**100G QSFP28 optical transceiver**

**Background**

Data-centre operators link switches up to 10 km apart over one pair of single-mode fibres. They need a hot-pluggable 100GBASE-LR4 module that a technician can swap from the aisle while the switch runs. We plan to build 50,000 a year.

**Goals**

- Carry 100 Gb/s each way, on four wavelengths, over 10 km; laser class 1.
- Draw at most 4 W at 3.3 V, with the case at 0 to 70 °C.
- Release by hand, without tools, with the fibre cord still plugged in. The release must return home unaided.
- Keep dust out of the optical ports until first use.
- Weigh no more than 60 g.
- Keep the enclosure, latch, seals and port protection under US$8 a set, without optics, chips and board.

**Constraints**

- Host cage to SFF-8661: section 18.35 x 8.5 mm, each within 0.1 mm. The cage's stop meets the module 4.2 mm from its tip. Two sprung side flaps latch 29.6 mm beyond that stop.
- Host connector: 38 contacts at 0.8 mm pitch on a card edge 16.4 mm wide and 1.0 mm thick, reaching 2.5 mm past the stop. Three supply contacts carry 0.5 A each.
- Fibre: duplex LC to IEC 61754-20, 6.25 mm between axes.
- Cooling: the cage's heat sink presses on one broad face, which must be flat within 0.075 mm. No air passes through the module.
- Forces: up to 40 N to insert and 30 N to extract; the latched module must hold 125 N.
- Outside the cage: at most 21 mm wide and 13.5 mm high. Overall length at most 135 mm, so that the rack door closes.
- Radio emission at 25 Gb/s must stay within the host's limits.

---

**What the cage leaves me**

The cage fixes the section at 18.35 x 8.5 mm, so I start with height. A cooled four-laser transmitter in a sealed box is 5.0 mm high, and the matching receiver is the same. If I lay them over the circuit board, the stack is 1.0 floor, 1.2 thermal pad, 5.0 box, 1.0 board and 0.9 lid, or 9.1 mm. That is too high. With the boxes ahead of the board it becomes 1.0 floor, 1.2 pad, 5.0 box, 0.4 pad and 0.9 lid: exactly 8.5 mm. So the board runs from 1.7 to 39.5 mm from the tip, the boxes from 43.5 to 58.5 mm, and short flex tails bridge the gap.

The optics are bought with their LC receptacles attached. A one-piece tube would be tight against radiation, but it could not grip a receptacle's 4.2 mm flange from both sides. I split the enclosure at the optical axis. The receptacles lie in half-round cradles in the base, and the cover closes over them. The fibre plug's spring pushes each flange against a wall of the base, and not on the solder joints.

The price rules out milling two shells this intricate. I die-cast both in zinc and plate them with nickel. Aluminium would be lighter, but zinc suits the small posts and thin walls, and the 60 g limit allows it. The ports need one slide in the base tool; everything else lies along the pull or is drilled. The ports are 4.69 mm square at the bottom with 0.15° of draft, because more would let the plug wander.

The board is FR4, with its two retimers on the heat sink side. Inserting the module pushes the board back with up to 40 N. Two posts in the base take this, through 1.3 mm holes. Each carries 20 N about 0.7 mm above its foot, so 20 x 0.7 / 0.15 mm³ gives about 93 MPa. The posts are 1.17 mm along the module and flatted to 0.9 mm across, so they locate lengthwise without fighting the board's width.

**Lifting two flaps from behind a fibre cord**

The cage's flaps spring into pockets in the module's sides and bear on shoulders 33.8 mm from the tip. I make these shoulders part of the shells, so a tug on the cord never loads the release. Beside the release arm, each side offers 3.4 mm of shoulder height and about 0.87 mm of depth. At 125 N that is 125 / (2 x 3.4 x 0.87), or 21 MPa, if the flap bears over the full height.

For the release I consider a swinging bail. Within the 13.5 mm height it can be little longer than 13 mm when folded across the nose, and a finger has to find it behind the cord's boots. A straight pull tab puts its grip further out, below the cords, and needs no swing. Its finger opening ends 35 mm in front of the ports, and the overall length is 122.6 mm.

The tab pulls a slider of 0.4 mm stainless steel 304, made in a progressive die. It has two arms in side grooves, joined by a bridge over the ports so that both flaps lift together. At each arm's end a 25° cam sits in a notch through the shoulder. After 2.4 mm of travel its rounded crest lies at the shoulder, level with the shell's side, and the flap rides off over a broken edge. Ahead of the cam the arm lies on the pocket's floor, so the flap cannot push it in.

Two lower lugs end the stroke in slots of the base, and further pull draws the module out. At 30 N each lug carries 15 N on 0.4 x 0.7 mm, or 54 MPa, and 68 MPa with the slider at the top of its play. Each arm runs 1.05 mm outside its lug and is only 3.5 mm high where a tab is lanced from it for the spring. Sideways bending there is at most 15 x 1.05 / 0.093 mm³, or 169 MPa. The direct pull adds 11 MPa, and upright bending about 15 x 2.25 / 0.82 mm³, or 41 MPa: 221 MPa in all. Annealed 304 yields at about 205 MPa, so I order the sheet half-hard, at about 760 MPa.

A single return spring in the middle would be cheaper, but only 1.5 mm of wall stands between the ports. I use two coil springs, one beside each port, 2.0 mm over the coil in 0.28 mm stainless wire with 15 active coils. The rate is 70,000 x 0.28⁴ / (8 x 1.72³ x 15), or 0.70 N/mm. From 10.8 mm free they sit at 8.0 mm, so the pair gives 3.9 N at home and 7.3 N pulled. Tabs lanced from the arms push them, which saves two pieces.

The pull tab is TPU moulded over the slider's pierced ears. Riveting or clipping it on would add pieces and a work step against the price. Its two straps have about 9.5 mm² between them, so 30 N gives 3.2 MPa.

**Heat out, radio noise in**

The transmitter takes 1.4 W, the receiver 0.5 W, and the retimers 1.1 and 0.7 W: 3.7 W in all. That leaves 0.3 W for control, conversion and the cooler's driver. The current is 4 / 3.3, or 1.2 A, so each supply contact carries 0.4 A.

Silicone gap pads, die-cut from sheet, carry heat to the base. They are 1.5 mm thick, squeezed by 20% to 1.2 mm, which takes up casting and solder tolerances. A pedestal rises to the retimers so that they use the same sheet as the optics. With a 5 W/m·K grade, the 1.1 W chip runs 1.1 x 0.0012 / (5 x 29.2 x 10⁻⁶), or 9 K, above the pedestal.

At 25 Gb/s a long bare seam leaks. Between the screws, a conductive bead is dispensed on a shelf of the base, 0.5 mm wide and 0.65 mm high. The cover's tongue and the board's edge press it to 0.5 mm, a squeeze of 23%. The bead costs less labour than laying in a cut cord, and it follows the sideways step that the seam makes on the tip side of the latch pockets. Behind each port, a moulded conductive ring closes the gap round the receptacle.

**Building it from above**

Almost everything drops into the base:

1. Dispense and cure the beads; lay the two thick pads.
2. Solder the optics' flex tails to the tested board, push the shield rings over the receptacles, and lay this group in the base over the posts.
3. Lay in the slider with its moulded tab, then push the springs under its bridge.
4. Close the cover, with its thin pad, and drive four bought M2 x 7 countersunk screws.
5. Load the firmware, calibrate, then add the polyester label and the rubber dust plug.

**Against the brief**

- Section: met, 18.35 x 8.5 mm, with 18.28 mm at the base's drafted rim and 18.37 mm over the two cam crests. Plated parts go through a gauge.
- Stop, latch shoulders and card edge: met, at the standard sizes. The 38 contacts at 0.8 mm pitch, and swapping under power: to be tested on finished boards.
- LC ports: spacing met, 6.25 mm between axes. The plugs' fit and catch: to be gauged on plated castings.
- Outside the cage: met, 18.7 mm wide over the tab's cheeks and 12.1 mm high. Length: met, 122.6 mm.
- Mass: met, 54 g.
- Supply contacts: to be tested. They carry 0.4 A each if they share evenly.
- Power: to be tested. I estimate 3.9 to 4.0 W with the cooler at its limit, so there is no real margin. The converters' losses have to be summed first; if they break the limit, I need thriftier retimers.
- Data rate, reach, laser class, case temperature and emission: to be tested. The window round the card edge stays open and relies on the host's cage.
- Flatness of the heat sink face: to be tested on plated castings. Run-outs for the rear screw taps also bite into this face, and narrow it from 13 to 10.8 mm over about 3 mm of length. That is near the tip, away from the hot parts, but stays open: the buyer must say whether the heat sink needs the full width there. If so, the rear screws must be shorter, in blind holes.
- Insertion at 40 N: 93 MPa in the posts, to be tested.
- Extraction within 30 N: the slider carries that load. The tab's hold on the ears isn't shown and needs a pull test at 70 °C; the force itself is to be tested in a cage.
- Retention of 125 N: to be tested, since it depends on how much of each shoulder the flap touches.
- Release by hand with the cord in: to be tested. It needs no tool, but the cords run close above the finger pad. If they crowd the fingers, the tab must grow; 12.4 mm of length is left. Return unaided: to be tested. I estimate 3.6 N of flap friction against 3.9 N of spring at home, which is thin: springs 10% weak would stick. Thicker wire has to be worked out before the springs are ordered, though it raises the pull.
- Dust: to be tested. The plug fills the square ports and closes round the receptacles' sleeves, but the windows for the cord's catches stay open underneath. If dust enters there, the plug needs ribs to fill them.
- Price: not costed. Quotes for 50,000 sets a year must show whether it stays under US$8. Casting, the moulded-on tab, the lanced spring tabs and the dispensed seal all serve it.

The slider also has 0.3 mm of vertical play, so it may rattle slightly. I prefer that to a slider that sticks.

design.py (build123d, millimetres) builds the pieces and their assembly, and ends with product, the parts list, where each made piece names the folder of its shop programs. Its other words: bodies: what moves as one, the first standing still; joins: how the copies of a body hold; joints: a tree, each at 0 in the pose drawn; holds_by: the pair that keeps a setting, or hand, or load; stops: copies that meet at the end of a range; springs: their two ends; order: each copy with the way it comes from, and how far; show: about six seconds of the product at work; stands: false if it is held, hung or bolted down; mounted: what a wall, door or bench holds; comes_out: pulls right out; part_of: the larger machine; in_place: wound, tied or threaded where it sits; yearly: how many are made in a year; spec: the ratings, loads, sizes and flows of such a product; tools: tool points with their payload.

FILE: design.py
"""QSFP28 100GBASE-LR4 transceiver, label side up. y runs from the tip of the shell to the pull tab."""
from math import radians, tan

from build123d import *


# Shell: a QSFP module to SFF-8661
WIDTH, HEIGHT = 18.35, 8.5
SIDE = WIDTH / 2
SINK_Z = 2.0  # heat sink face
LABEL_Z = SINK_Z + HEIGHT
SEAM_Z, NOSE_Z = 7.5, 12.1
WALL_Y, NOSE_Y, COVER_END, FRONT_Y = 7.3, 57.0, 71.3, 77.3
STOP_Y, STOP_X = 4.2, 6.5  # the face that meets the cage's stop
SHOULDER_Y, SHOULDER_BREAK = STOP_Y + 29.6, 0.2  # latch shoulders; a lifted flap rides over their broken edge
LEAD_IN = 0.4  # of the tip at the cage's mouth
LIP_Z, FOOT_W, FOOT_Y, RELIEF_Y = 4.8, 1.0, 2.4, 20.8
PIP, PIP_H, PIP_X, PIP_Y = 1.4, 0.25, 6.0, 3.0
TONGUE_X, TONGUE_Z = 6.9, 9.8
HUMP_Y = (55.5, 59.0, 65.1)  # foot of the ramp, its top, front face
SILL_Z, SILL_Y, CHIN_X = 3.0, 75.3, 7.0
PANELS, PANEL_X, PANEL_DEEP, PANEL_R = ((13.3, 23.2), (24.9, 51.1)), 8.1, 0.2, 1.1
LABEL_W, LABEL_L, LABEL_T = 13.6, 25.6, 0.1
OUTER_DRAFT, CORE_DRAFT, EDGE_R, CORE_R, ROOM_R, FLOOR_R = 0.5, 2.5, 0.2, 0.5, 0.7, 0.4
PLAY = 0.1

# Screws: small countersunk heads to JCIS 10-70, just below the face
SCREW_D, SCREW_L, HEAD_D, HEAD_H = 2.0, 7.0, 3.5, 0.85
TAP_D, CLEAR_D, SINK_D = 1.6, 2.2, 3.8
HEAD_SUNK = (SINK_D - SCREW_D) / 2 - HEAD_H
SCREW_X, REAR_SCREW_Y, FRONT_SCREW_Y = 7.1, 9.4, 61.0
BOSS, TAP_DEEP, DRILL_DEEP = 1.7, 3.6, 4.6  # half a boss's width, and the front holes
SPOT_W, SPOT_Z = 6.3, 11.7  # recess round each front screw
BOSS_X = SCREW_X - BOSS

# Release slider and its grooves
STRIP, BEND_R, TRAVEL, SLIDE_PLAY = 0.4, 0.4, 2.4, 0.15
GROOVE_X, POCKET_X, GROOVE_Z = 8.65, 7.7, (3.5, 9.3)
ARM_Z = (GROOVE_Z[0] + SLIDE_PLAY, GROOVE_Z[1] - SLIDE_PLAY)
ARM_X, DIP_X, EAR_X = GROOVE_X + PLAY + STRIP / 2, POCKET_X + STRIP / 2, 8.45  # middle of the strip; the dip lies on the pocket's floor
RAMP_Y, HEEL_Y = (37.6, 40.2), SHOULDER_Y + 0.3
CAM_Z, NOTCH_Y, CAM_SLOPE = (5.3, 7.3), 30.2, tan(radians(25))
CREST_X = 9.1  # the cam's corner; its rounded crest is level with the shell's side
CREST_Y = SHOULDER_Y - (CREST_X - DIP_X) / CAM_SLOPE
ARM_PATH = [(CREST_X - 0.65, CREST_Y - 0.7), (CREST_X, CREST_Y), (DIP_X, SHOULDER_Y), (DIP_X, RAMP_Y[0]), (ARM_X, RAMP_Y[1]), (ARM_X, 79.6), (EAR_X, 80.6), (EAR_X, 87.5)]
LUG_Y, LUG_Z = (34.8, 36.6), (2.8, 9.6)  # the lower lugs end the stroke; both keep the arms from splaying
BRIDGE_Y = (COVER_END + PLAY, FRONT_Y)
EAR_Z, KEY_D, KEY_Y, KEY_Z = 11.0, 2.0, 84.5, (5.5, 9.1)  # holes that key the pull tab
FINGER_Y, FINGER_X, FINGER_Z, SLIT = 66.2, 7.05, 7.6, 0.45  # spring finger: its front face, tip and lower edge
WINDOW_Y = (64.0, FINGER_Y + BEND_R)
SPRING_D, SPRING_WIRE, SPRING_COILS, SPRING_FREE, SPRING_L = 2.0, 0.28, 15, 10.8, 8.0  # the pair gives 4 N at home and 7 N pulled
SPRING_X, SPRING_Z = 7.5, GROOVE_Z[1] - PLAY - SPRING_D / 2
SPRING_PLAY = 0.3  # between a spring and the cover

# Duplex LC receptacle to IEC 61754-20, on the level of the seam
PORT_X, PORT, PORT_DEEP, PORT_DRAFT, MOUTH = 6.25 / 2, 4.69, 10.8, 0.15, 0.3
CATCH_Y = FRONT_Y - 2.0
STUB_Y, PORT_Y = CATCH_Y - 9.9, FRONT_Y - PORT_DEEP
EAR_WAY, EAR_WAY_Y, EAR_DEEP, LEVER_WAY = 4.4, CATCH_Y - 2.8, 1.0, 2.6
BLOCK_X, BLOCK_Z = SPRING_X - SPRING_D / 2 - PLAY, NOSE_Z - STRIP - 2 * PLAY

# Optical sub-assemblies
SLEEVE_D, SLEEVE_L, FERRULE_D, NECK_D = 2.9, 4.0, 1.25, 3.2
FLANGE_D, FLANGE_Y, CRADLE_Y, BULKHEAD_Y = 4.2, (64.0, 65.0), 63.0, 65.65
BOX_W, BOX_Y, BOX_Z, TERRACE = 5.8, (43.5, 58.5), (4.2, 9.2), 1.5
GASKET_D, GASKET_T, GASKET_RIM, GASKET_CONE = 4.6, 0.8, 0.3, 0.5
FLEX_W, FLEX_T, FLEX_LAP, FLEX_ARCH = 5.4, 0.15, 2.6, 0.6

# Board: card edge to SFF-8661
CARD_W, CARD_T, CARD_Y, BEVEL = 16.4, 1.0, STOP_Y - 2.5, 0.3
CARD_Z = LABEL_Z - 2.25  # its face on the label side
BOARD_Z, BOARD_END = CARD_Z - CARD_T, 39.5  # its other face; its front end
CHIP, CHIP_H, CHIP_Y = 5.4, 0.9, 26.0  # retimers
POST_HOLE, POST_D, POST_W, POST_FOOT, POST_X, POST_Y = 1.3, 1.17, 0.9, 1.6, 6.2, 12.6  # two flatted posts of the base take the plugging force

# Seam: a tongue of the cover and the board's edge squeeze a conductive bead on a shelf of the base
SEAM_X, SEAM_Y, JOG_Y = (8.1, 6.65), (REAR_SCREW_Y + BOSS, FRONT_SCREW_Y - BOSS), 28.2
LAP_W, BOARD_IN = 0.6, 0.45  # the tongue's width, and from its middle to the board
BEAD_W, BEAD_H, SHELF_Z = 0.5, 0.65, BOARD_Z - 0.5

# Inside of the shells
WALL = 0.8
FLOOR_Z, WELL_Z, WELL_Y, CEILING_Z = 4.4, 3.0, 37.0, 9.6
THICK_PAD, THIN_PAD, SQUEEZE = 1.5, 0.5, 0.2
PAD_W, PAD_L = 11.4, 13.0
PEDESTAL_Z = BOARD_Z - CHIP_H - THICK_PAD * (1 - SQUEEZE)
ROOM_X, LEDGE_X, LEDGE_Z = CARD_W / 2 + 0.15, 7.05, BOARD_Z - 2 * PLAY  # the board lies against the cover's ledges, clear of the base's
COVER_LEDGE_X = LEDGE_X + 2 * PLAY  # the cover's ledges stand off the board's pads
TRACK_ROOM = 0.3  # the rear wall stands off the board's tracks

# Pull tab
TAB_END, TAB_R, TAB_EDGE_R = 122.6, 4.0, 0.4
CHEEK_X, CHEEK_Y, CHEEK_Z = (7.55, 9.35), (81.2, 89.4), (1.9, NOSE_Z)  # within the nose's envelope of SFF-8661
STRAP_W, STRAP_H, STRAP_ROOT_Z = 1.5, 3.3, 6.1
STRAP_LINE = [(CHEEK_Y[1], 2.0), (99.5, 3.3), (117.5, 0.3)]  # lower edge: root, crest, end of the sweep
LOOP_END, LOOP_R = 112.2, 1.8
GRIP_RIM, GRIP_R, GRIP_Z = 2.0, 1.8, (1.3, 2.9)
TAB_PARTING = ARM_Z[0] - STRAP_LINE[0][1]  # above the strap's lower edge: level with the lower edge of the slider's ears

# Dust plug
PLUG_W, PLUG_L, PLUG_H, PLUG_WAIST = 13.4, 10.3, 7.8, 10.1
PLUG_BACK, PLUG_FRONT, PLUG_WALL, PLUG_RIB = 2.0, 1.4, 1.3, 1.6
PEG_ROOT, PEG_TIP, PEG_L, PEG_BORE, PEG_BORE_L = 5.0, 4.6, 9.5, SLEEVE_D, 5.5
PLUG_TRAVEL = 12.0

LEFT_RIGHT = (-1, 1)
PORTS = [s * PORT_X for s in LEFT_RIGHT]
SCREWS = [(s * SCREW_X, y, z) for y, z in ((REAR_SCREW_Y, LABEL_Z), (FRONT_SCREW_Y, SPOT_Z)) for s in LEFT_RIGHT]


def both_sides(half):
    """The whole outline of a half that runs along +y."""
    return half + [(-x, y) for x, y in reversed(half)]


def rectangle(x, y):
    """Corners from x[0] to x[1] (or to each side of the middle) and y[0] to y[1]."""
    x0, x1 = x if isinstance(x, tuple) else (-x, x)
    return [(x1, y[0]), (x1, y[1]), (x0, y[1]), (x0, y[0])]


def prism(outline, z0, z1, taper=0, r=0, end_r=0, twin=False, mode=Mode.ADD):
    """Feature: an outline with corners r, extruded from z0 to z1, narrowing by taper and rounded there by end_r; twin repeats it on the other side."""
    with BuildPart() as feature:
        with BuildSketch(Plane.XY.offset(z0)) as plan:
            Polygon(*outline, align=None)
            if r:
                fillet(plan.vertices(), r)
        extrude(amount=z1 - z0)
        if taper:
            draft(feature.faces().sort_by(Axis.Z)[1:-1], Plane.XY.offset(z0), taper if z1 > z0 else -taper)
        if end_r:
            fillet(feature.edges().group_by(Axis.Z)[-1 if z1 > z0 else 0], end_r)
        if twin:
            mirror(about=Plane.YZ)
    add(feature.part, mode=mode)


def rod(d, y, xs=(0,), z=0, mode=Mode.ADD):
    """Feature: cylinders along y."""
    with Locations(*[(x, sum(y) / 2, z) for x in xs]):
        Cylinder(d / 2, y[1] - y[0], rotation=(90, 0, 0), mode=mode)


def strip(path, thickness, r):
    """Section of a strip that follows path, with inside radius r at its bends."""
    with BuildSketch() as section:
        with BuildLine():
            FilletPolyline(*path, radius=r + thickness / 2)
        trace(line_width=thickness)
    return section.sketch


def wall_plan(start, end):
    """Outside of the walls: full width, latch pocket, then the groove for the slider's arm."""
    return both_sides([(SIDE, start), (SIDE, SHOULDER_Y - SHOULDER_BREAK / CAM_SLOPE), (SIDE - SHOULDER_BREAK, SHOULDER_Y), (POCKET_X, SHOULDER_Y),
                       (POCKET_X, RAMP_Y[0] + TRAVEL), (GROOVE_X, RAMP_Y[1] + TRAVEL), (GROOVE_X, end)])


def seam(out, start=SEAM_Y[0], end=SEAM_Y[1]):
    """The seam's line on one side, moved outward by out; it steps in at 45 degrees ahead of the latch pocket."""
    (rear, front), jog = SEAM_X, JOG_Y + out * tan(radians(22.5))
    return [(rear + out, start), (rear + out, jog), (front + out, jog + rear - front), (front + out, end)]


def inner_wall():
    """Inside of one wall, from the rear boss to the cradles."""
    return [(BOSS_X, SEAM_Y[0]), *seam(-LAP_W / 2), (BOSS_X, SEAM_Y[1] + 1), (BOSS_X, CRADLE_Y)]


def room_plan(ledge_x):
    """The room beyond the ledges that carry the board's edges."""
    boss, _, (x, y), *front = inner_wall()
    return both_sides([(BOSS_X, WALL_Y + WALL), boss, (ledge_x, SEAM_Y[0]), (ledge_x, y + x - ledge_x), *front])


def seats(seat_z, track_z, lug_z, ease=0):
    """Features that both shells share: the board's seat, the slots of the lugs, and the cradles of the receptacles. ease leaves it to the other shell to locate these."""
    plan = [(ROOM_X, 0), (ROOM_X, REAR_SCREW_Y - BOSS), (BOSS_X, REAR_SCREW_Y - BOSS), *inner_wall()]
    prism(both_sides(plan), *seat_z, r=ROOM_R, mode=Mode.SUBTRACT)
    prism(rectangle(BOSS_X - PLAY, (WALL_Y - 1, REAR_SCREW_Y)), SEAM_Z, track_z, mode=Mode.SUBTRACT)
    prism(rectangle((POCKET_X, POCKET_X + STRIP + SLIDE_PLAY), (LUG_Y[0] - 2 * ease, LUG_Y[1] + TRAVEL + 2 * ease)), *lug_z, twin=True, mode=Mode.SUBTRACT)
    rod(NECK_D + PLAY + 2 * ease, (CRADLE_Y - 1, FLANGE_Y[0]), PORTS, SEAM_Z - ease, Mode.SUBTRACT)
    rod(GASKET_D + 4 * PLAY, (FLANGE_Y[0] - 2 * ease, BULKHEAD_Y), PORTS, SEAM_Z, Mode.SUBTRACT)
    rod(SLEEVE_D + PLAY + 2 * ease, (BULKHEAD_Y, PORT_Y + PLAY), PORTS, SEAM_Z - ease, Mode.SUBTRACT)


def port_cores():
    """The two LC ports, with their lead-ins. The way for a plug's ears ends at their window; behind it the plug lies on a ledge each side of its lever."""
    low, grow = SEAM_Z - PORT / 2, PORT_DEEP * tan(radians(PORT_DRAFT))
    with BuildPart() as cores:
        for way, end in ((LEVER_WAY, PORT_Y), (EAR_WAY, EAR_WAY_Y)):
            with BuildPart():
                with BuildSketch(Plane.XZ.offset(-FRONT_Y)):
                    with Locations((PORT_X, low)):
                        Rectangle(PORT, PORT, align=(Align.CENTER, Align.MIN))
                        Rectangle(way, EAR_DEEP, align=(Align.CENTER, Align.MAX))
                    offset(amount=grow, kind=Kind.INTERSECTION)
                core = extrude(amount=FRONT_Y - end)
                draft([f for f in core.faces() if abs(f.normal_at().Y) < 0.5], Plane.XZ.offset(-FRONT_Y), PORT_DRAFT)
        with BuildSketch(Plane.XZ.offset(-FRONT_Y)):
            with Locations((PORT_X, SEAM_Z)):
                Rectangle(PORT + 2 * MOUTH, PORT + 2 * MOUTH)
        extrude(amount=2 * MOUTH, taper=45)
        prism(rectangle((PORT_X - LEVER_WAY / 2, PORT_X + LEVER_WAY / 2), (BRIDGE_Y[0], FRONT_Y)), SINK_Z, low)
        mirror(about=Plane.YZ)
    return cores.part


def trough():
    """The room in the base: shallow under the board, with pedestals for the retimers and the posts, and deep under the optics."""
    front = inner_wall()[-3:]
    with BuildPart() as room:
        prism(room_plan(LEDGE_X), LEDGE_Z, FLOOR_Z, CORE_DRAFT, ROOM_R, FLOOR_R)
        prism(both_sides([(front[0][0], WELL_Y), *front]), LEDGE_Z, WELL_Z, CORE_DRAFT, ROOM_R, FLOOR_R)
        prism(rectangle(PAD_W / 2 + PLAY, (CHIP_Y - CHIP / 2 - PLAY, CHIP_Y + CHIP / 2 + PLAY)), FLOOR_Z, PEDESTAL_Z, r=CORE_R, mode=Mode.SUBTRACT)
        prism(rectangle((BOSS_X - 2 * PLAY, SIDE), (REAR_SCREW_Y, POST_Y + POST_HOLE)), FLOOR_Z, LEDGE_Z, CORE_DRAFT, CORE_R, twin=True, mode=Mode.SUBTRACT)
    return room.part


def board_posts():
    """Each stands on a foot just under the board, and is closest in its hole along the module."""
    with BuildPart() as posts:
        with Locations((POST_X, POST_Y, LEDGE_Z)):
            Cylinder(POST_D / 2, CARD_Z + BEVEL - LEDGE_Z, align=(Align.CENTER, Align.CENTER, Align.MIN))
            chamfer(posts.edges().group_by(Axis.Z)[-1], BEVEL)
            Box(POST_W, WIDTH, HEIGHT, mode=Mode.INTERSECT)
            Cylinder(POST_FOOT / 2, LEDGE_Z - SHELF_Z, align=(Align.CENTER, Align.CENTER, Align.MAX))
        mirror(about=Plane.YZ)
    return posts.part


def base_casting():
    ledge, rim = GROOVE_Z
    with BuildPart() as base:
        # hump under the nose, and the floor
        prism(rectangle(SIDE, (HUMP_Y[0], HUMP_Y[2])), SINK_Z, 0, CORE_DRAFT, end_r=EDGE_R)
        split(bisect_by=Plane((0, HUMP_Y[0], SINK_Z), z_dir=(0, SINK_Z, HUMP_Y[1] - HUMP_Y[0])))
        prism(both_sides([(SIDE, 0), (SIDE, SILL_Y), (CHIN_X, SILL_Y), (CHIN_X, FRONT_Y)]), SINK_Z, SILL_Z)
        prism(both_sides([(SIDE, 0), (SIDE, HUMP_Y[2]), (GROOVE_X, HUMP_Y[2]), (GROOVE_X, FRONT_Y)]), SILL_Z, ledge)
        for run in ((RELIEF_Y, HUMP_Y[0]), (0, FOOT_Y)):
            with BuildSketch(Plane.XZ.offset(-run[1])) as corners:
                Polygon(*rectangle(SIDE, (SINK_Z, SINK_Z + EDGE_R)), align=None)
                with Locations((0, SINK_Z)):
                    RectangleRounded(WIDTH, HEIGHT, EDGE_R, align=(Align.CENTER, Align.MIN), mode=Mode.SUBTRACT)
            extrude(amount=run[1] - run[0], mode=Mode.SUBTRACT)
        # walls up to the seam; the port block and the cheeks of the ports stand higher
        prism(wall_plan(0, FRONT_Y), ledge, BLOCK_Z, OUTER_DRAFT)
        prism(rectangle(WIDTH, (-1, BRIDGE_Y[0])), SEAM_Z, NOSE_Z, -OUTER_DRAFT, mode=Mode.SUBTRACT)
        chamfer(base.edges().filter_by(Axis.Y).group_by(Axis.Z)[-1], BEND_R)  # clear of the bridge's bends
        prism(rectangle(BLOCK_X, (PORT_Y, BRIDGE_Y[0] + 1)), SEAM_Z, rim - PLAY, CORE_DRAFT)
        prism(rectangle((BLOCK_X, WIDTH), (BULKHEAD_Y, FINGER_Y + SPRING_L)), SPRING_Z - SPRING_D / 2, NOSE_Z, twin=True, mode=Mode.SUBTRACT)  # pockets of the springs
        prism(rectangle((POCKET_X, WIDTH), (NOTCH_Y, SHOULDER_Y + PLAY)), CAM_Z[0] - 2 * PLAY, SEAM_Z, twin=True, mode=Mode.SUBTRACT)  # notches for the cams
        # lip at the tip, with its pips, feet and stop face
        prism(rectangle(WIDTH, (-1, WALL_Y)), LIP_Z, SEAM_Z, mode=Mode.SUBTRACT)
        prism(rectangle((PIP_X - PIP / 2, PIP_X + PIP / 2), (PIP_Y - PIP / 2, PIP_Y + PIP / 2)), LIP_Z, LIP_Z + PIP_H, 45, twin=True)
        prism(rectangle(SIDE - FOOT_W, (-1, STOP_Y)), SINK_Z, ledge, mode=Mode.SUBTRACT)
        prism(rectangle((STOP_X, WIDTH), (FOOT_Y, RELIEF_Y)), SINK_Z, ledge, twin=True, mode=Mode.SUBTRACT)
        prism([(SIDE - 2 * LEAD_IN, -LEAD_IN), (SIDE + LEAD_IN, -LEAD_IN), (SIDE + LEAD_IN, 2 * LEAD_IN)], SINK_Z, SEAM_Z, twin=True, mode=Mode.SUBTRACT)
        with BuildSketch(Plane.YZ):
            Polygon((0, SINK_Z), (LEAD_IN, SINK_Z), (0, SINK_Z + LEAD_IN), align=None)
        extrude(amount=WIDTH, both=True, mode=Mode.SUBTRACT)
        with Locations(*[(x, y, ledge) for x, y, _ in SCREWS[:2]]):
            Cylinder(BOSS, ledge, align=(Align.CENTER, Align.CENTER, Align.MAX), mode=Mode.SUBTRACT)  # run-out of the taps
        # inside
        add(trough(), mode=Mode.SUBTRACT)
        seats((SEAM_Z, LEDGE_Z), BOARD_Z - TRACK_ROOM, (LUG_Z[0] - SLIDE_PLAY, ledge))
        prism(both_sides(seam(LAP_W / 2 + PLAY)), SEAM_Z, SHELF_Z, r=EDGE_R, mode=Mode.SUBTRACT)
        add(board_posts())
        # LC ports, and the windows in which the plugs' ears catch
        add(port_cores(), mode=Mode.SUBTRACT)
        prism(rectangle((PORT_X - EAR_WAY / 2 - PLAY, PORT_X + EAR_WAY / 2 + PLAY), (EAR_WAY_Y, CATCH_Y)), SINK_Z, SEAM_Z - PORT / 2 - EAR_DEEP / 2, twin=True, mode=Mode.SUBTRACT)
    return base.part


def make_base_shell():
    with BuildPart() as base:
        add(base_casting())
        with Locations(*[(x, y, SEAM_Z) for x, y, _ in SCREWS[:2]]):
            Hole(SCREW_D / 2, SEAM_Z - GROOVE_Z[0])
        with Locations(*[(x, y, SEAM_Z) for x, y, _ in SCREWS[2:]]):
            Hole(SCREW_D / 2, TAP_DEEP)
            Hole(TAP_D / 2, DRILL_DEEP)
    return base.part

def make_cover_shell():
    rim = GROOVE_Z[1]
    with BuildPart() as cover:
        # lid with its tongue, and the nose
        with BuildSketch(Plane.YZ):
            Polygon((WALL_Y, rim), (COVER_END, rim), (COVER_END, NOSE_Z), (NOSE_Y, NOSE_Z), (NOSE_Y, LABEL_Z), (WALL_Y, LABEL_Z), align=None)
        extrude(amount=SIDE, both=True)
        fillet([e for e in cover.edges().filter_by(Axis.Y) if e.center().Z > rim + PLAY], EDGE_R)
        prism(rectangle(TONGUE_X, (CARD_Y, WALL_Y)), TONGUE_Z, LABEL_Z)
        chamfer(cover.edges().filter_by(Axis.X).group_by(Axis.Y)[0].sort_by(Axis.Z)[-1], BEVEL)
        for panel in PANELS:
            prism(rectangle(PANEL_X, panel), LABEL_Z, LABEL_Z - PANEL_DEEP, 45, PANEL_R, mode=Mode.SUBTRACT)
        with BuildSketch(Plane.XY.offset(SPOT_Z)):
            with Locations(*[(s * SIDE, FRONT_SCREW_Y) for s in LEFT_RIGHT]):
                SlotCenterToCenter(2 * (SIDE - SCREW_X), SPOT_W)
        extrude(amount=NOSE_Z, mode=Mode.SUBTRACT)
        # walls, open where the spring fingers stand
        prism(wall_plan(WALL_Y, PORT_Y - PLAY), rim, SEAM_Z, OUTER_DRAFT)
        prism(rectangle((BLOCK_X, WIDTH), (BULKHEAD_Y, PORT_Y)), SEAM_Z, rim, twin=True, mode=Mode.SUBTRACT)
        prism(rectangle((BLOCK_X, SPRING_X + SPRING_D / 2), (BULKHEAD_Y, FRONT_Y)), rim, SPRING_Z + SPRING_D / 2 + SPRING_PLAY, CORE_DRAFT, twin=True, mode=Mode.SUBTRACT)  # roofs of the springs' pockets
        # inside: the seam's tongue, the room, and the roof of the ports with its lead-in
        prism(both_sides(seam(LAP_W / 2, SEAM_Y[0] + PLAY, SEAM_Y[1] - PLAY)), SEAM_Z, BOARD_Z, r=EDGE_R)
        prism(room_plan(COVER_LEDGE_X), CARD_Z, CEILING_Z, CORE_DRAFT, ROOM_R, FLOOR_R, mode=Mode.SUBTRACT)
        roof = SEAM_Z + PORT / 2
        with BuildSketch(Plane.YZ):
            Polygon((PORT_Y - PLAY, rim), (COVER_END, rim), (COVER_END, roof + MOUTH), (COVER_END - 2 * MOUTH, roof), (PORT_Y - PLAY, roof), align=None)
        extrude(amount=PORT_X + PORT / 2, both=True, mode=Mode.SUBTRACT)
        seats((BOARD_Z, CARD_Z), CARD_Z + TRACK_ROOM, (rim, LUG_Z[1] + SLIDE_PLAY), ease=PLAY)
        with Locations(*SCREWS):
            CounterSinkHole(CLEAR_D / 2, SINK_D / 2, SCREW_L, 90)
    return cover.part


def arm_outline():
    """One arm seen from the side, as (y, z), from the cam round to the ear and back; it is open toward the bridge."""
    (low, high), tail, ear, top = ARM_Z, ARM_PATH[0][1] - STRIP, ARM_PATH[-1][1], NOSE_Z - STRIP - BEND_R
    lower = [(tail, CAM_Z[0]), (HEEL_Y, CAM_Z[0]), (HEEL_Y, low), (LUG_Y[0], low), (LUG_Y[0], LUG_Z[0]), (LUG_Y[1], LUG_Z[0]), (LUG_Y[1], low), (ear, low)]
    upper = [(ear, EAR_Z), (BRIDGE_Y[1], EAR_Z), (BRIDGE_Y[1], top), (BRIDGE_Y[0], top), (BRIDGE_Y[0], high),
             (LUG_Y[1], high), (LUG_Y[1], LUG_Z[1]), (LUG_Y[0], LUG_Z[1]), (LUG_Y[0], high), (HEEL_Y, high), (HEEL_Y, CAM_Z[1]), (tail, CAM_Z[1])]
    return lower + upper


def make_release_slider():
    finger_y, bridge_z, bend_z = FINGER_Y - STRIP / 2, NOSE_Z - STRIP / 2, NOSE_Z - STRIP - BEND_R
    arm = strip(ARM_PATH, STRIP, BEND_R)
    finger = strip([(ARM_X, WINDOW_Y[1] + 1), (ARM_X, finger_y), (FINGER_X, finger_y)], STRIP, BEND_R)
    bridge = strip([(-ARM_X, EAR_Z), (-ARM_X, bridge_z), (ARM_X, bridge_z), (ARM_X, EAR_Z)], STRIP, BEND_R)
    with BuildPart() as slider:
        extrude(arm, NOSE_Z)
        with BuildSketch(Plane.YZ):
            Polygon(*arm_outline(), align=None)
            Polygon(*rectangle(WINDOW_Y, (FINGER_Z - SLIT, bend_z)), align=None, mode=Mode.SUBTRACT)
            with Locations(*[(KEY_Y, z) for z in KEY_Z]):
                Circle(KEY_D / 2, mode=Mode.SUBTRACT)
        extrude(amount=WIDTH, mode=Mode.INTERSECT)
        extrude(Pos(Z=FINGER_Z) * finger, ARM_Z[1] - FINGER_Z)
        mirror(about=Plane.YZ)
        extrude(Plane.XZ.offset(-BRIDGE_Y[1]) * bridge, BRIDGE_Y[1] - BRIDGE_Y[0])
    return slider.part


def strap_edge(rise, start=None):
    """Feature: the strap's lower edge, raised by rise: up to a crest, then down to the grip."""
    root, crest, end = [(y, z + rise) for y, z in STRAP_LINE]
    Spline(start or root, crest, tangents=[(1, 0), (1, 0)])
    Spline(crest, end, tangents=[(1, 0), (1, 0)])


def tab_moulding():
    root_y, (end_y, end_z), inner = CHEEK_Y[1] - 2, STRAP_LINE[-1], SIDE - STRAP_W
    root_z = STRAP_LINE[0][1]
    with BuildPart() as tab:
        with BuildSketch(Plane.YZ):
            with BuildLine():
                strap_edge(0)
                Polyline((end_y, end_z), (TAB_END + 1, end_z), (TAB_END + 1, end_z + STRAP_H), (end_y, end_z + STRAP_H))
                strap_edge(STRAP_H, (CHEEK_Y[1] + 1.5, STRAP_ROOT_Z))
                RadiusArc((CHEEK_Y[1] + 1.5, STRAP_ROOT_Z), (CHEEK_Y[1] - 0.5, STRAP_ROOT_Z + 2), 2)
                Polyline((CHEEK_Y[1] - 0.5, STRAP_ROOT_Z + 2), (root_y, STRAP_ROOT_Z + 2), (root_y, root_z), STRAP_LINE[0])
            make_face()
        extrude(amount=WIDTH, both=True)
        with BuildSketch(Plane.XY.offset(-1)) as plan:
            Polygon(*rectangle(SIDE, (CHEEK_Y[0], TAB_END)), align=None)
            fillet(plan.vertices().group_by(Axis.Y)[-1], TAB_R)
            Polygon(*rectangle(inner, (CHEEK_Y[0], LOOP_END)), align=None, mode=Mode.SUBTRACT)
            fillet(plan.vertices().filter_by_position(Axis.Y, LOOP_END - PLAY, LOOP_END + PLAY), LOOP_R)
        extrude(amount=NOSE_Z, mode=Mode.INTERSECT)
        fillet([e for e in tab.edges() if e.bounding_box().size.Y > PLAY and e.center().Y > root_y and (abs(e.center().X) > SIDE - PLAY or e.center().Y > end_y) or e.center().Y > TAB_END - PLAY and e.bounding_box().size.X > PLAY], TAB_EDGE_R)
        # finger pad, sunk from both sides
        grip = rectangle(SIDE - GRIP_RIM, (LOOP_END - 2 * GRIP_R - LOOP_R, TAB_END - GRIP_RIM))
        prism(grip, GRIP_Z[1], NOSE_Z, r=GRIP_R, mode=Mode.SUBTRACT)
        prism(grip, GRIP_Z[0], -1, r=GRIP_R, mode=Mode.SUBTRACT)
        # cheeks over the slider's ears
        for z in CHEEK_Z:
            prism(rectangle(CHEEK_X, CHEEK_Y), root_z + TAB_PARTING, z, OUTER_DRAFT, CORE_R, TAB_EDGE_R, twin=True)
    return tab.part


def make_pull_tab():
    with BuildPart() as tab:
        add(tab_moulding())
        add(make_release_slider(), mode=Mode.SUBTRACT)
    return tab.part


def peg_bores():
    with BuildPart() as bores:
        rod(PEG_BORE, (-PEG_L, PEG_BORE_L - PEG_L), PORTS)
    return bores.part


def make_dust_plug():
    """Its origin is the middle of the face that meets the ports."""
    waist_y = (PLUG_BACK + PLUG_L - PLUG_FRONT) / 2
    with BuildPart() as plug:
        with BuildSketch() as grip:
            with BuildLine():
                Polyline((0, 0), (PLUG_W / 2, 0), (PLUG_W / 2, PLUG_BACK))
                ThreePointArc((PLUG_W / 2, PLUG_BACK), (PLUG_WAIST / 2, waist_y), (PLUG_W / 2, PLUG_L - PLUG_FRONT))
                Polyline((PLUG_W / 2, PLUG_L - PLUG_FRONT), (PLUG_W / 2, PLUG_L), (0, PLUG_L))
                mirror(about=Plane.YZ)
            make_face()
        extrude(amount=PLUG_H / 2, both=True)
        with BuildSketch(Plane.XY.offset(PLUG_WALL / 2), mode=Mode.PRIVATE) as pockets:
            add(offset(grip.sketch, -PLUG_WALL, mode=Mode.PRIVATE))
            Polygon(*rectangle((PLUG_RIB / 2, PLUG_W), (PLUG_BACK, PLUG_L - PLUG_FRONT)), align=None, mode=Mode.INTERSECT)
            mirror(about=Plane.YZ)
        upper = extrude(pockets.sketch, PLUG_H, mode=Mode.SUBTRACT)
        mirror(upper, Plane.XY, mode=Mode.SUBTRACT)
        # two tapered, hollow pegs squeeze into the ports
        for x in PORTS:
            for y, size in ((0, PEG_ROOT), (PEG_L, PEG_TIP)):
                with BuildSketch(Plane.XZ.offset(y)):
                    with Locations((x, 0)):
                        RectangleRounded(size, size, CORE_R)
            loft()
        add(peg_bores(), mode=Mode.SUBTRACT)
    return plug.part


def board_outline():
    """The card, a notch round each rear boss, then along the seam."""
    rear, front, neck = REAR_SCREW_Y - BOSS - PLAY, REAR_SCREW_Y + BOSS + PLAY, BOSS_X - PLAY
    with BuildSketch() as outline:
        Polygon(*both_sides([(CARD_W / 2, CARD_Y), (CARD_W / 2, rear), (neck, rear), (neck, front), *seam(-BOARD_IN, front, BOARD_END)]), align=None)
        fillet([v for v in outline.vertices() if v.Y > CARD_Y + PLAY], CORE_R + PLAY)
    return outline.sketch


def make_circuit_board():
    """Its upper face, with the retimers and fingers 20 to 38, looks toward the heat sink."""
    with BuildPart() as board:
        extrude(board_outline(), CARD_T)
        chamfer(board.edges().filter_by(Axis.X).group_by(Axis.Y)[0], BEVEL)
        with Locations(*[(s * POST_X, POST_Y) for s in LEFT_RIGHT]):
            Hole(POST_HOLE / 2)
    return board.part


def make_optics():
    """Transmitter or receiver on its optical axis: sealed box, terrace for the flex tails, neck, flange and LC sleeve."""
    with BuildPart() as optics:
        prism(rectangle(BOX_W / 2, BOX_Y), BOX_Z[0] - SEAM_Z, BOX_Z[1] - SEAM_Z, r=CORE_R)
        prism(rectangle(FLEX_W / 2, (BOX_Y[0] - TERRACE, BOX_Y[0] + 1)), BOARD_Z - SEAM_Z, CARD_Z - SEAM_Z)
        rod(NECK_D, (BOX_Y[1], FLANGE_Y[0]))
        rod(FLANGE_D, FLANGE_Y)
        rod(SLEEVE_D, (FLANGE_Y[1], STUB_Y + SLEEVE_L))
        rod(FERRULE_D, (STUB_Y, STUB_Y + SLEEVE_L), mode=Mode.SUBTRACT)
    return optics.part


def make_flex_tail():
    """It lies on a face of the board at z = 0, and past the solder lands arches across to the terrace."""
    z, start, end = FLEX_T / 2, BOARD_END - 0.3, BOX_Y[0] - TERRACE + 0.3
    third = (end - start) / 3
    section = strip([(BOARD_END - FLEX_LAP, z), (start, z), (start + third, z + FLEX_ARCH), (end - third, z + FLEX_ARCH), (end, z), (BOX_Y[0] - PLAY, z)], FLEX_T, 1.0)
    with BuildPart() as flex:
        extrude(Plane.YZ * section, FLEX_W / 2, both=True)
    return flex.part


def make_sheet(width, length, thickness, r=CORE_R):
    with BuildPart() as sheet:
        with BuildSketch():
            RectangleRounded(width, length, r)
        extrude(amount=thickness)
    return sheet.part


def make_label():
    return make_sheet(LABEL_W, LABEL_L, LABEL_T)


def make_chip_pad():
    return make_sheet(PAD_W, CHIP, THICK_PAD)


def make_optics_pad():
    return make_sheet(PAD_W, PAD_L, THICK_PAD)


def make_cover_pad():
    return make_sheet(PAD_W, PAD_L, THIN_PAD)


def make_retimer():
    return make_sheet(CHIP, CHIP, CHIP_H, PLAY)


def make_seam_gasket():
    """About its middle height. It runs back under the board's edge, turns, and follows the seam."""
    line = seam(0, SEAM_Y[0] + BEAD_W, SEAM_Y[1] - BEAD_W)
    edge = LEDGE_X + BEAD_W / 2 + PLAY / 2
    with BuildPart() as bead:
        extrude(strip([(edge, JOG_Y - 1), (edge, line[0][1]), *line], BEAD_W, PLAY), BEAD_H / 2, both=True)
    return bead.part


def make_shield_gasket():
    """Both faces are coned, so that the bulkhead's edge wedges it in."""
    bore, rim, step = SLEEVE_D / 2, GASKET_D / 2, (GASKET_T - GASKET_RIM) / 2
    with BuildPart() as ring:
        with BuildSketch(Plane.XZ):
            Polygon((bore, 0), (rim - GASKET_CONE, 0), (rim, step), (rim, GASKET_T - step), (rim - GASKET_CONE, GASKET_T), (bore, GASKET_T), align=None)
        revolve(axis=Axis.Z)
    return ring.part


def make_return_spring():
    with BuildPart() as spring:
        with BuildSketch():
            Circle(SPRING_D / 2)
            Circle(SPRING_D / 2 - SPRING_WIRE, mode=Mode.SUBTRACT)
        extrude(amount=SPRING_L)
    return spring.part


def make_screw():
    cone = (HEAD_D - SCREW_D) / 2
    with BuildPart() as screw:
        with BuildSketch(Plane.XZ):
            Polygon((0, 0), (0, -SCREW_L), (TAP_D / 2, -SCREW_L), (SCREW_D / 2, 0.2 - SCREW_L), (SCREW_D / 2, -HEAD_H), (HEAD_D / 2, cone - HEAD_H), (HEAD_D / 2, 0), align=None)
        revolve(axis=Axis.Z)
        for turn in (0, 90):  # cross recess
            with BuildSketch(Plane.XZ.rotated((0, 0, turn))):
                Polygon((-1.1, 0), (-0.35, -1.0), (0.35, -1.0), (1.1, 0), align=None)
            extrude(amount=0.22, both=True, mode=Mode.SUBTRACT)
    return screw.part


if __name__ == "__main__":
    optics, retimer, flex, gasket, spring, screw = make_optics(), make_retimer(), make_flex_tail(), make_shield_gasket(), make_return_spring(), make_screw()
    bead, over, along_y, box_y = make_seam_gasket(), Rot(0, 180, 0), Rot(-90, 0, 0), sum(BOX_Y) / 2
    assembly = Compound(children=[
        Location() * make_base_shell(),  # Base shell-1
        Location() * make_cover_shell(),  # Cover shell-1
        Location() * make_release_slider(),  # Release slider-1
        Location() * make_pull_tab(),  # Pull tab-1
        *[Pos(s * SPRING_X, FINGER_Y, SPRING_Z) * along_y * spring for s in LEFT_RIGHT],  # Return spring
        Pos(Z=CARD_Z) * over * make_circuit_board(),  # Circuit board-1
        Pos(-PORT_X, CHIP_Y, BOARD_Z) * over * retimer,  # Transmit retimer-1
        Pos(PORT_X, CHIP_Y, BOARD_Z) * over * retimer,  # Receive retimer-1
        Pos(-PORT_X, 0, SEAM_Z) * optics,  # Transmitter-1
        Pos(PORT_X, 0, SEAM_Z) * optics,  # Receiver-1
        *[Pos(s * PORT_X, 0, BOARD_Z) * over * flex for s in LEFT_RIGHT],  # Signal flex
        *[Pos(s * PORT_X, 0, CARD_Z) * flex for s in LEFT_RIGHT],  # Supply flex
        *[Pos(s * PORT_X, FLANGE_Y[1], SEAM_Z) * along_y * gasket for s in LEFT_RIGHT],  # Shield gasket
        *[Pos(Z=SHELF_Z + BEAD_H / 2) * Rot(Y=turn) * bead for turn in (0, 180)],  # Seam gasket
        Pos(0, CHIP_Y, PEDESTAL_Z) * make_chip_pad(),  # Chip thermal pad-1
        Pos(0, box_y, WELL_Z) * make_optics_pad(),  # Optics thermal pad-1
        Pos(0, box_y, CEILING_Z - THIN_PAD) * make_cover_pad(),  # Cover thermal pad-1
        *[Pos(x, y, z - HEAD_SUNK) * screw for x, y, z in SCREWS],  # Screw
        Pos(0, sum(PANELS[1]) / 2, LABEL_Z - PANEL_DEEP) * make_label(),  # Label-1
        Pos(0, FRONT_Y, SEAM_Z) * make_dust_plug(),  # Dust plug-1
    ])

UP, DOWN, FORWARD = [0, 0, 1], [0, 0, -1], [0, 1, 0]
FLEX = {"bought": "polyimide flex tail, 13 ways at 0.4, as supplied with the optical sub-assembly", "material": "polyimide", "finish": "#b8741a plastic", "grams": 0.02, "flexible": True}
product = {
    "name": "QSFP28 100GBASE-LR4 optical transceiver",
    "yearly": 50000,
    "part_of": "network switch",
    "pieces": {
        "Base shell": {"folder": "base_shell", "material": "zinc", "finish": "nickel"},
        "Cover shell": {"folder": "cover_shell", "material": "zinc", "finish": "nickel"},
        "Release slider": {"folder": "release_slider", "material": "stainless steel 304", "finish": "stainless steel"},
        "Pull tab": {"folder": "pull_tab", "material": "TPU", "finish": "#3584e4 plastic"},
        "Return spring": {"folder": "return_spring", "material": "stainless steel 304", "finish": "stainless steel"},
        "Circuit board": {"folder": "circuit_board", "material": "FR4", "finish": "green plastic"},
        "Shield gasket": {"folder": "shield_gasket", "material": "silicone", "finish": "grey rubber"},  # nickel-graphite filled
        "Seam gasket": {"bought": "form-in-place EMI gasket, soft nickel-graphite silicone, bead 0.5 x 0.65", "material": "silicone", "finish": "grey rubber", "grams": 0.04},
        "Chip thermal pad": {"folder": "chip_pad", "material": "silicone", "finish": "pink rubber"},  # ceramic filled, as the next two
        "Optics thermal pad": {"folder": "optics_pad", "material": "silicone", "finish": "pink rubber"},
        "Cover thermal pad": {"folder": "cover_pad", "material": "silicone", "finish": "pink rubber"},
        "Label": {"folder": "label", "material": "PET", "finish": "white plastic"},
        "Dust plug": {"folder": "dust_plug", "material": "rubber EPDM", "finish": "black rubber"},
        "Transmitter": {"bought": "cooled 4 x 25G LAN-WDM laser TOSA with four monitor diodes and LC receptacle, 1.4 W", "material": "steel", "finish": "gold", "grams": 2.5},
        "Receiver": {"bought": "4 x 25G LAN-WDM photodiode ROSA with four RSSI outputs and LC receptacle, 0.5 W", "material": "steel", "finish": "gold", "grams": 2.2},
        "Signal flex": FLEX,
        "Supply flex": FLEX,
        "Transmit retimer": {"bought": "quad 25G retimer chip with four laser drivers and bias sinks, core 1.8 V, I/O 3.3 V, BGA 5.4 x 5.4, 1.1 W", "finish": "black plastic", "grams": 0.06},
        "Receive retimer": {"bought": "quad 25G retimer chip, core 1.8 V, I/O 3.3 V, BGA 5.4 x 5.4, 0.7 W", "finish": "black plastic", "grams": 0.06},
        "Screw": {"bought": "countersunk cross-recess screw M2 x 7, JCIS 10-70 type 3, head 3.5, stainless A2, locking patch", "material": "stainless steel 304", "finish": "stainless steel",
                  "threads": [{"male": True, "d": SCREW_D, "pitch": 0.4, "from": [0, 0, -1.2], "to": [0, 0, -SCREW_L]}]},
    },
    "bodies": {"shell": ["Base shell-1"], "slider": ["Release slider-1", "Pull tab-1"], "plug": ["Dust plug-1"]},
    "joins": [
        ["Pull tab-1", "Release slider-1", "overmould"],
        ["Label-1", "Cover shell-1", "glue"],
        *[[f"Seam gasket-{n}", "Base shell-1", "glue"] for n in (1, 2)],  # it cures on the base and bonds to it
        ["Chip thermal pad-1", "Base shell-1", "glue"], ["Optics thermal pad-1", "Base shell-1", "glue"], ["Cover thermal pad-1", "Cover shell-1", "glue"],  # held by their own tack
        ["Transmit retimer-1", "Circuit board-1", "solder"], ["Receive retimer-1", "Circuit board-1", "solder"],
        *[[f"{flex} flex-{n}", end, "solder"] for flex in ("Signal", "Supply") for n, unit in ((1, "Transmitter-1"), (2, "Receiver-1")) for end in (unit, "Circuit board-1")],
    ],
    "joints": [
        {"name": "release", "type": "slide", "on": "shell", "moves": "slider", "at": [0, LUG_Y[1], sum(ARM_Z) / 2], "axis": FORWARD, "range": [0, TRAVEL]},
        {"name": "uncap", "type": "slide", "on": "shell", "moves": "plug", "at": [0, FRONT_Y, SEAM_Z], "axis": FORWARD, "range": [0, PLUG_TRAVEL], "comes_out": True, "holds_by": ["Dust plug-1", "Base shell-1"]},
    ],
    "stops": [{"joint": "release", "at": at, "between": ["Release slider-1", "Base shell-1"]} for at in (0, TRAVEL)] + [{"joint": "uncap", "at": 0, "between": ["Dust plug-1", "Base shell-1"]}],
    "springs": [{"copy": f"Return spring-{n}", "from": ["slider", [s * SPRING_X, FINGER_Y, SPRING_Z]], "to": ["shell", [s * SPRING_X, FINGER_Y + SPRING_L, SPRING_Z]]} for n, s in enumerate(LEFT_RIGHT, 1)],

    "order": [
        {"put": ["Base shell-1"]},
        {"put": ["Seam gasket-1", "Seam gasket-2"], "in_place": "poured"},
        {"put": ["Chip thermal pad-1", "Optics thermal pad-1"], "from": UP, "travel": 15},
        *[{"group": unit, "steps": [  # as their maker supplies them
            {"put": [f"{unit}-1"]}, {"put": [f"Signal flex-{n}"], "from": DOWN, "travel": 8}, {"put": [f"Supply flex-{n}"], "from": UP, "travel": 8}]} for n, unit in ((1, "Transmitter"), (2, "Receiver"))],
        {"group": "engine", "steps": [
            {"put": ["Circuit board-1"]},
            {"put": ["Transmit retimer-1", "Receive retimer-1"], "from": DOWN, "travel": 8},
            {"put": ["@Transmitter", "@Receiver"], "from": FORWARD, "travel": 12},
            {"put": ["Shield gasket-1", "Shield gasket-2"], "from": FORWARD, "travel": 10}]},
        {"put": ["@engine"], "from": UP, "travel": 15},
        {"group": "latch", "steps": [{"put": ["Release slider-1"]}, {"put": ["Pull tab-1"], "from": FORWARD, "travel": 12}]},  # moulded in place
        {"put": ["@latch"], "from": UP, "travel": 18},
        {"put": ["Return spring-1", "Return spring-2"], "path": [[0, BRIDGE_Y[0] - PLAY - FINGER_Y - SPRING_L, 0], [0, 0, 10]]},
        {"group": "lid", "steps": [{"put": ["Cover shell-1"]}, {"put": ["Cover thermal pad-1"], "from": DOWN, "travel": 8}]},
        {"put": ["@lid"], "from": UP, "travel": 12},
        {"put": [f"Screw-{n}" for n in (1, 2, 3, 4)], "from": UP, "travel": 12},
        {"put": ["Label-1"], "from": UP, "travel": 8},
        {"put": ["Dust plug-1"], "from": FORWARD, "travel": PLUG_TRAVEL + 4},
    ],
    "show": [{"move": {"uncap": PLUG_TRAVEL}, "seconds": 1.5}, {"move": {"release": TRAVEL}, "seconds": 1}, {"move": {"release": 0}, "seconds": 0.5},
             {"move": {"release": TRAVEL}, "seconds": 1}, {"move": {"release": 0}, "seconds": 0.5}, {"move": {"uncap": 0}, "seconds": 1.5}],
    "stands": False,
    "mounted": ["Base shell-1"],  # both shells slide into the cage, whose flaps hold their shoulders
    "spec": {
        "size": [18.7, TAB_END, CHEEK_Z[1]], "grams": 54, "volts": 3.3, "watts": 4, "celsius": [0, 70],
        "mates": [["Base shell-1", "QSFP module"], ["Base shell-1", "LC adapter"]],
        "swap": {"pull": FORWARD, "grip": "Pull tab-1", "release": "release", "tools": False},
        # extraction to SFF-8661; the joint carries it on its lugs, at the end of the stroke only
        "loads": [{"joint": "release", "newtons": 30}, {"on": "Pull tab-1", "newtons": 30, "way": FORWARD, "at": [0, LOOP_END, sum(GRIP_Z) / 2]}],
    },
}
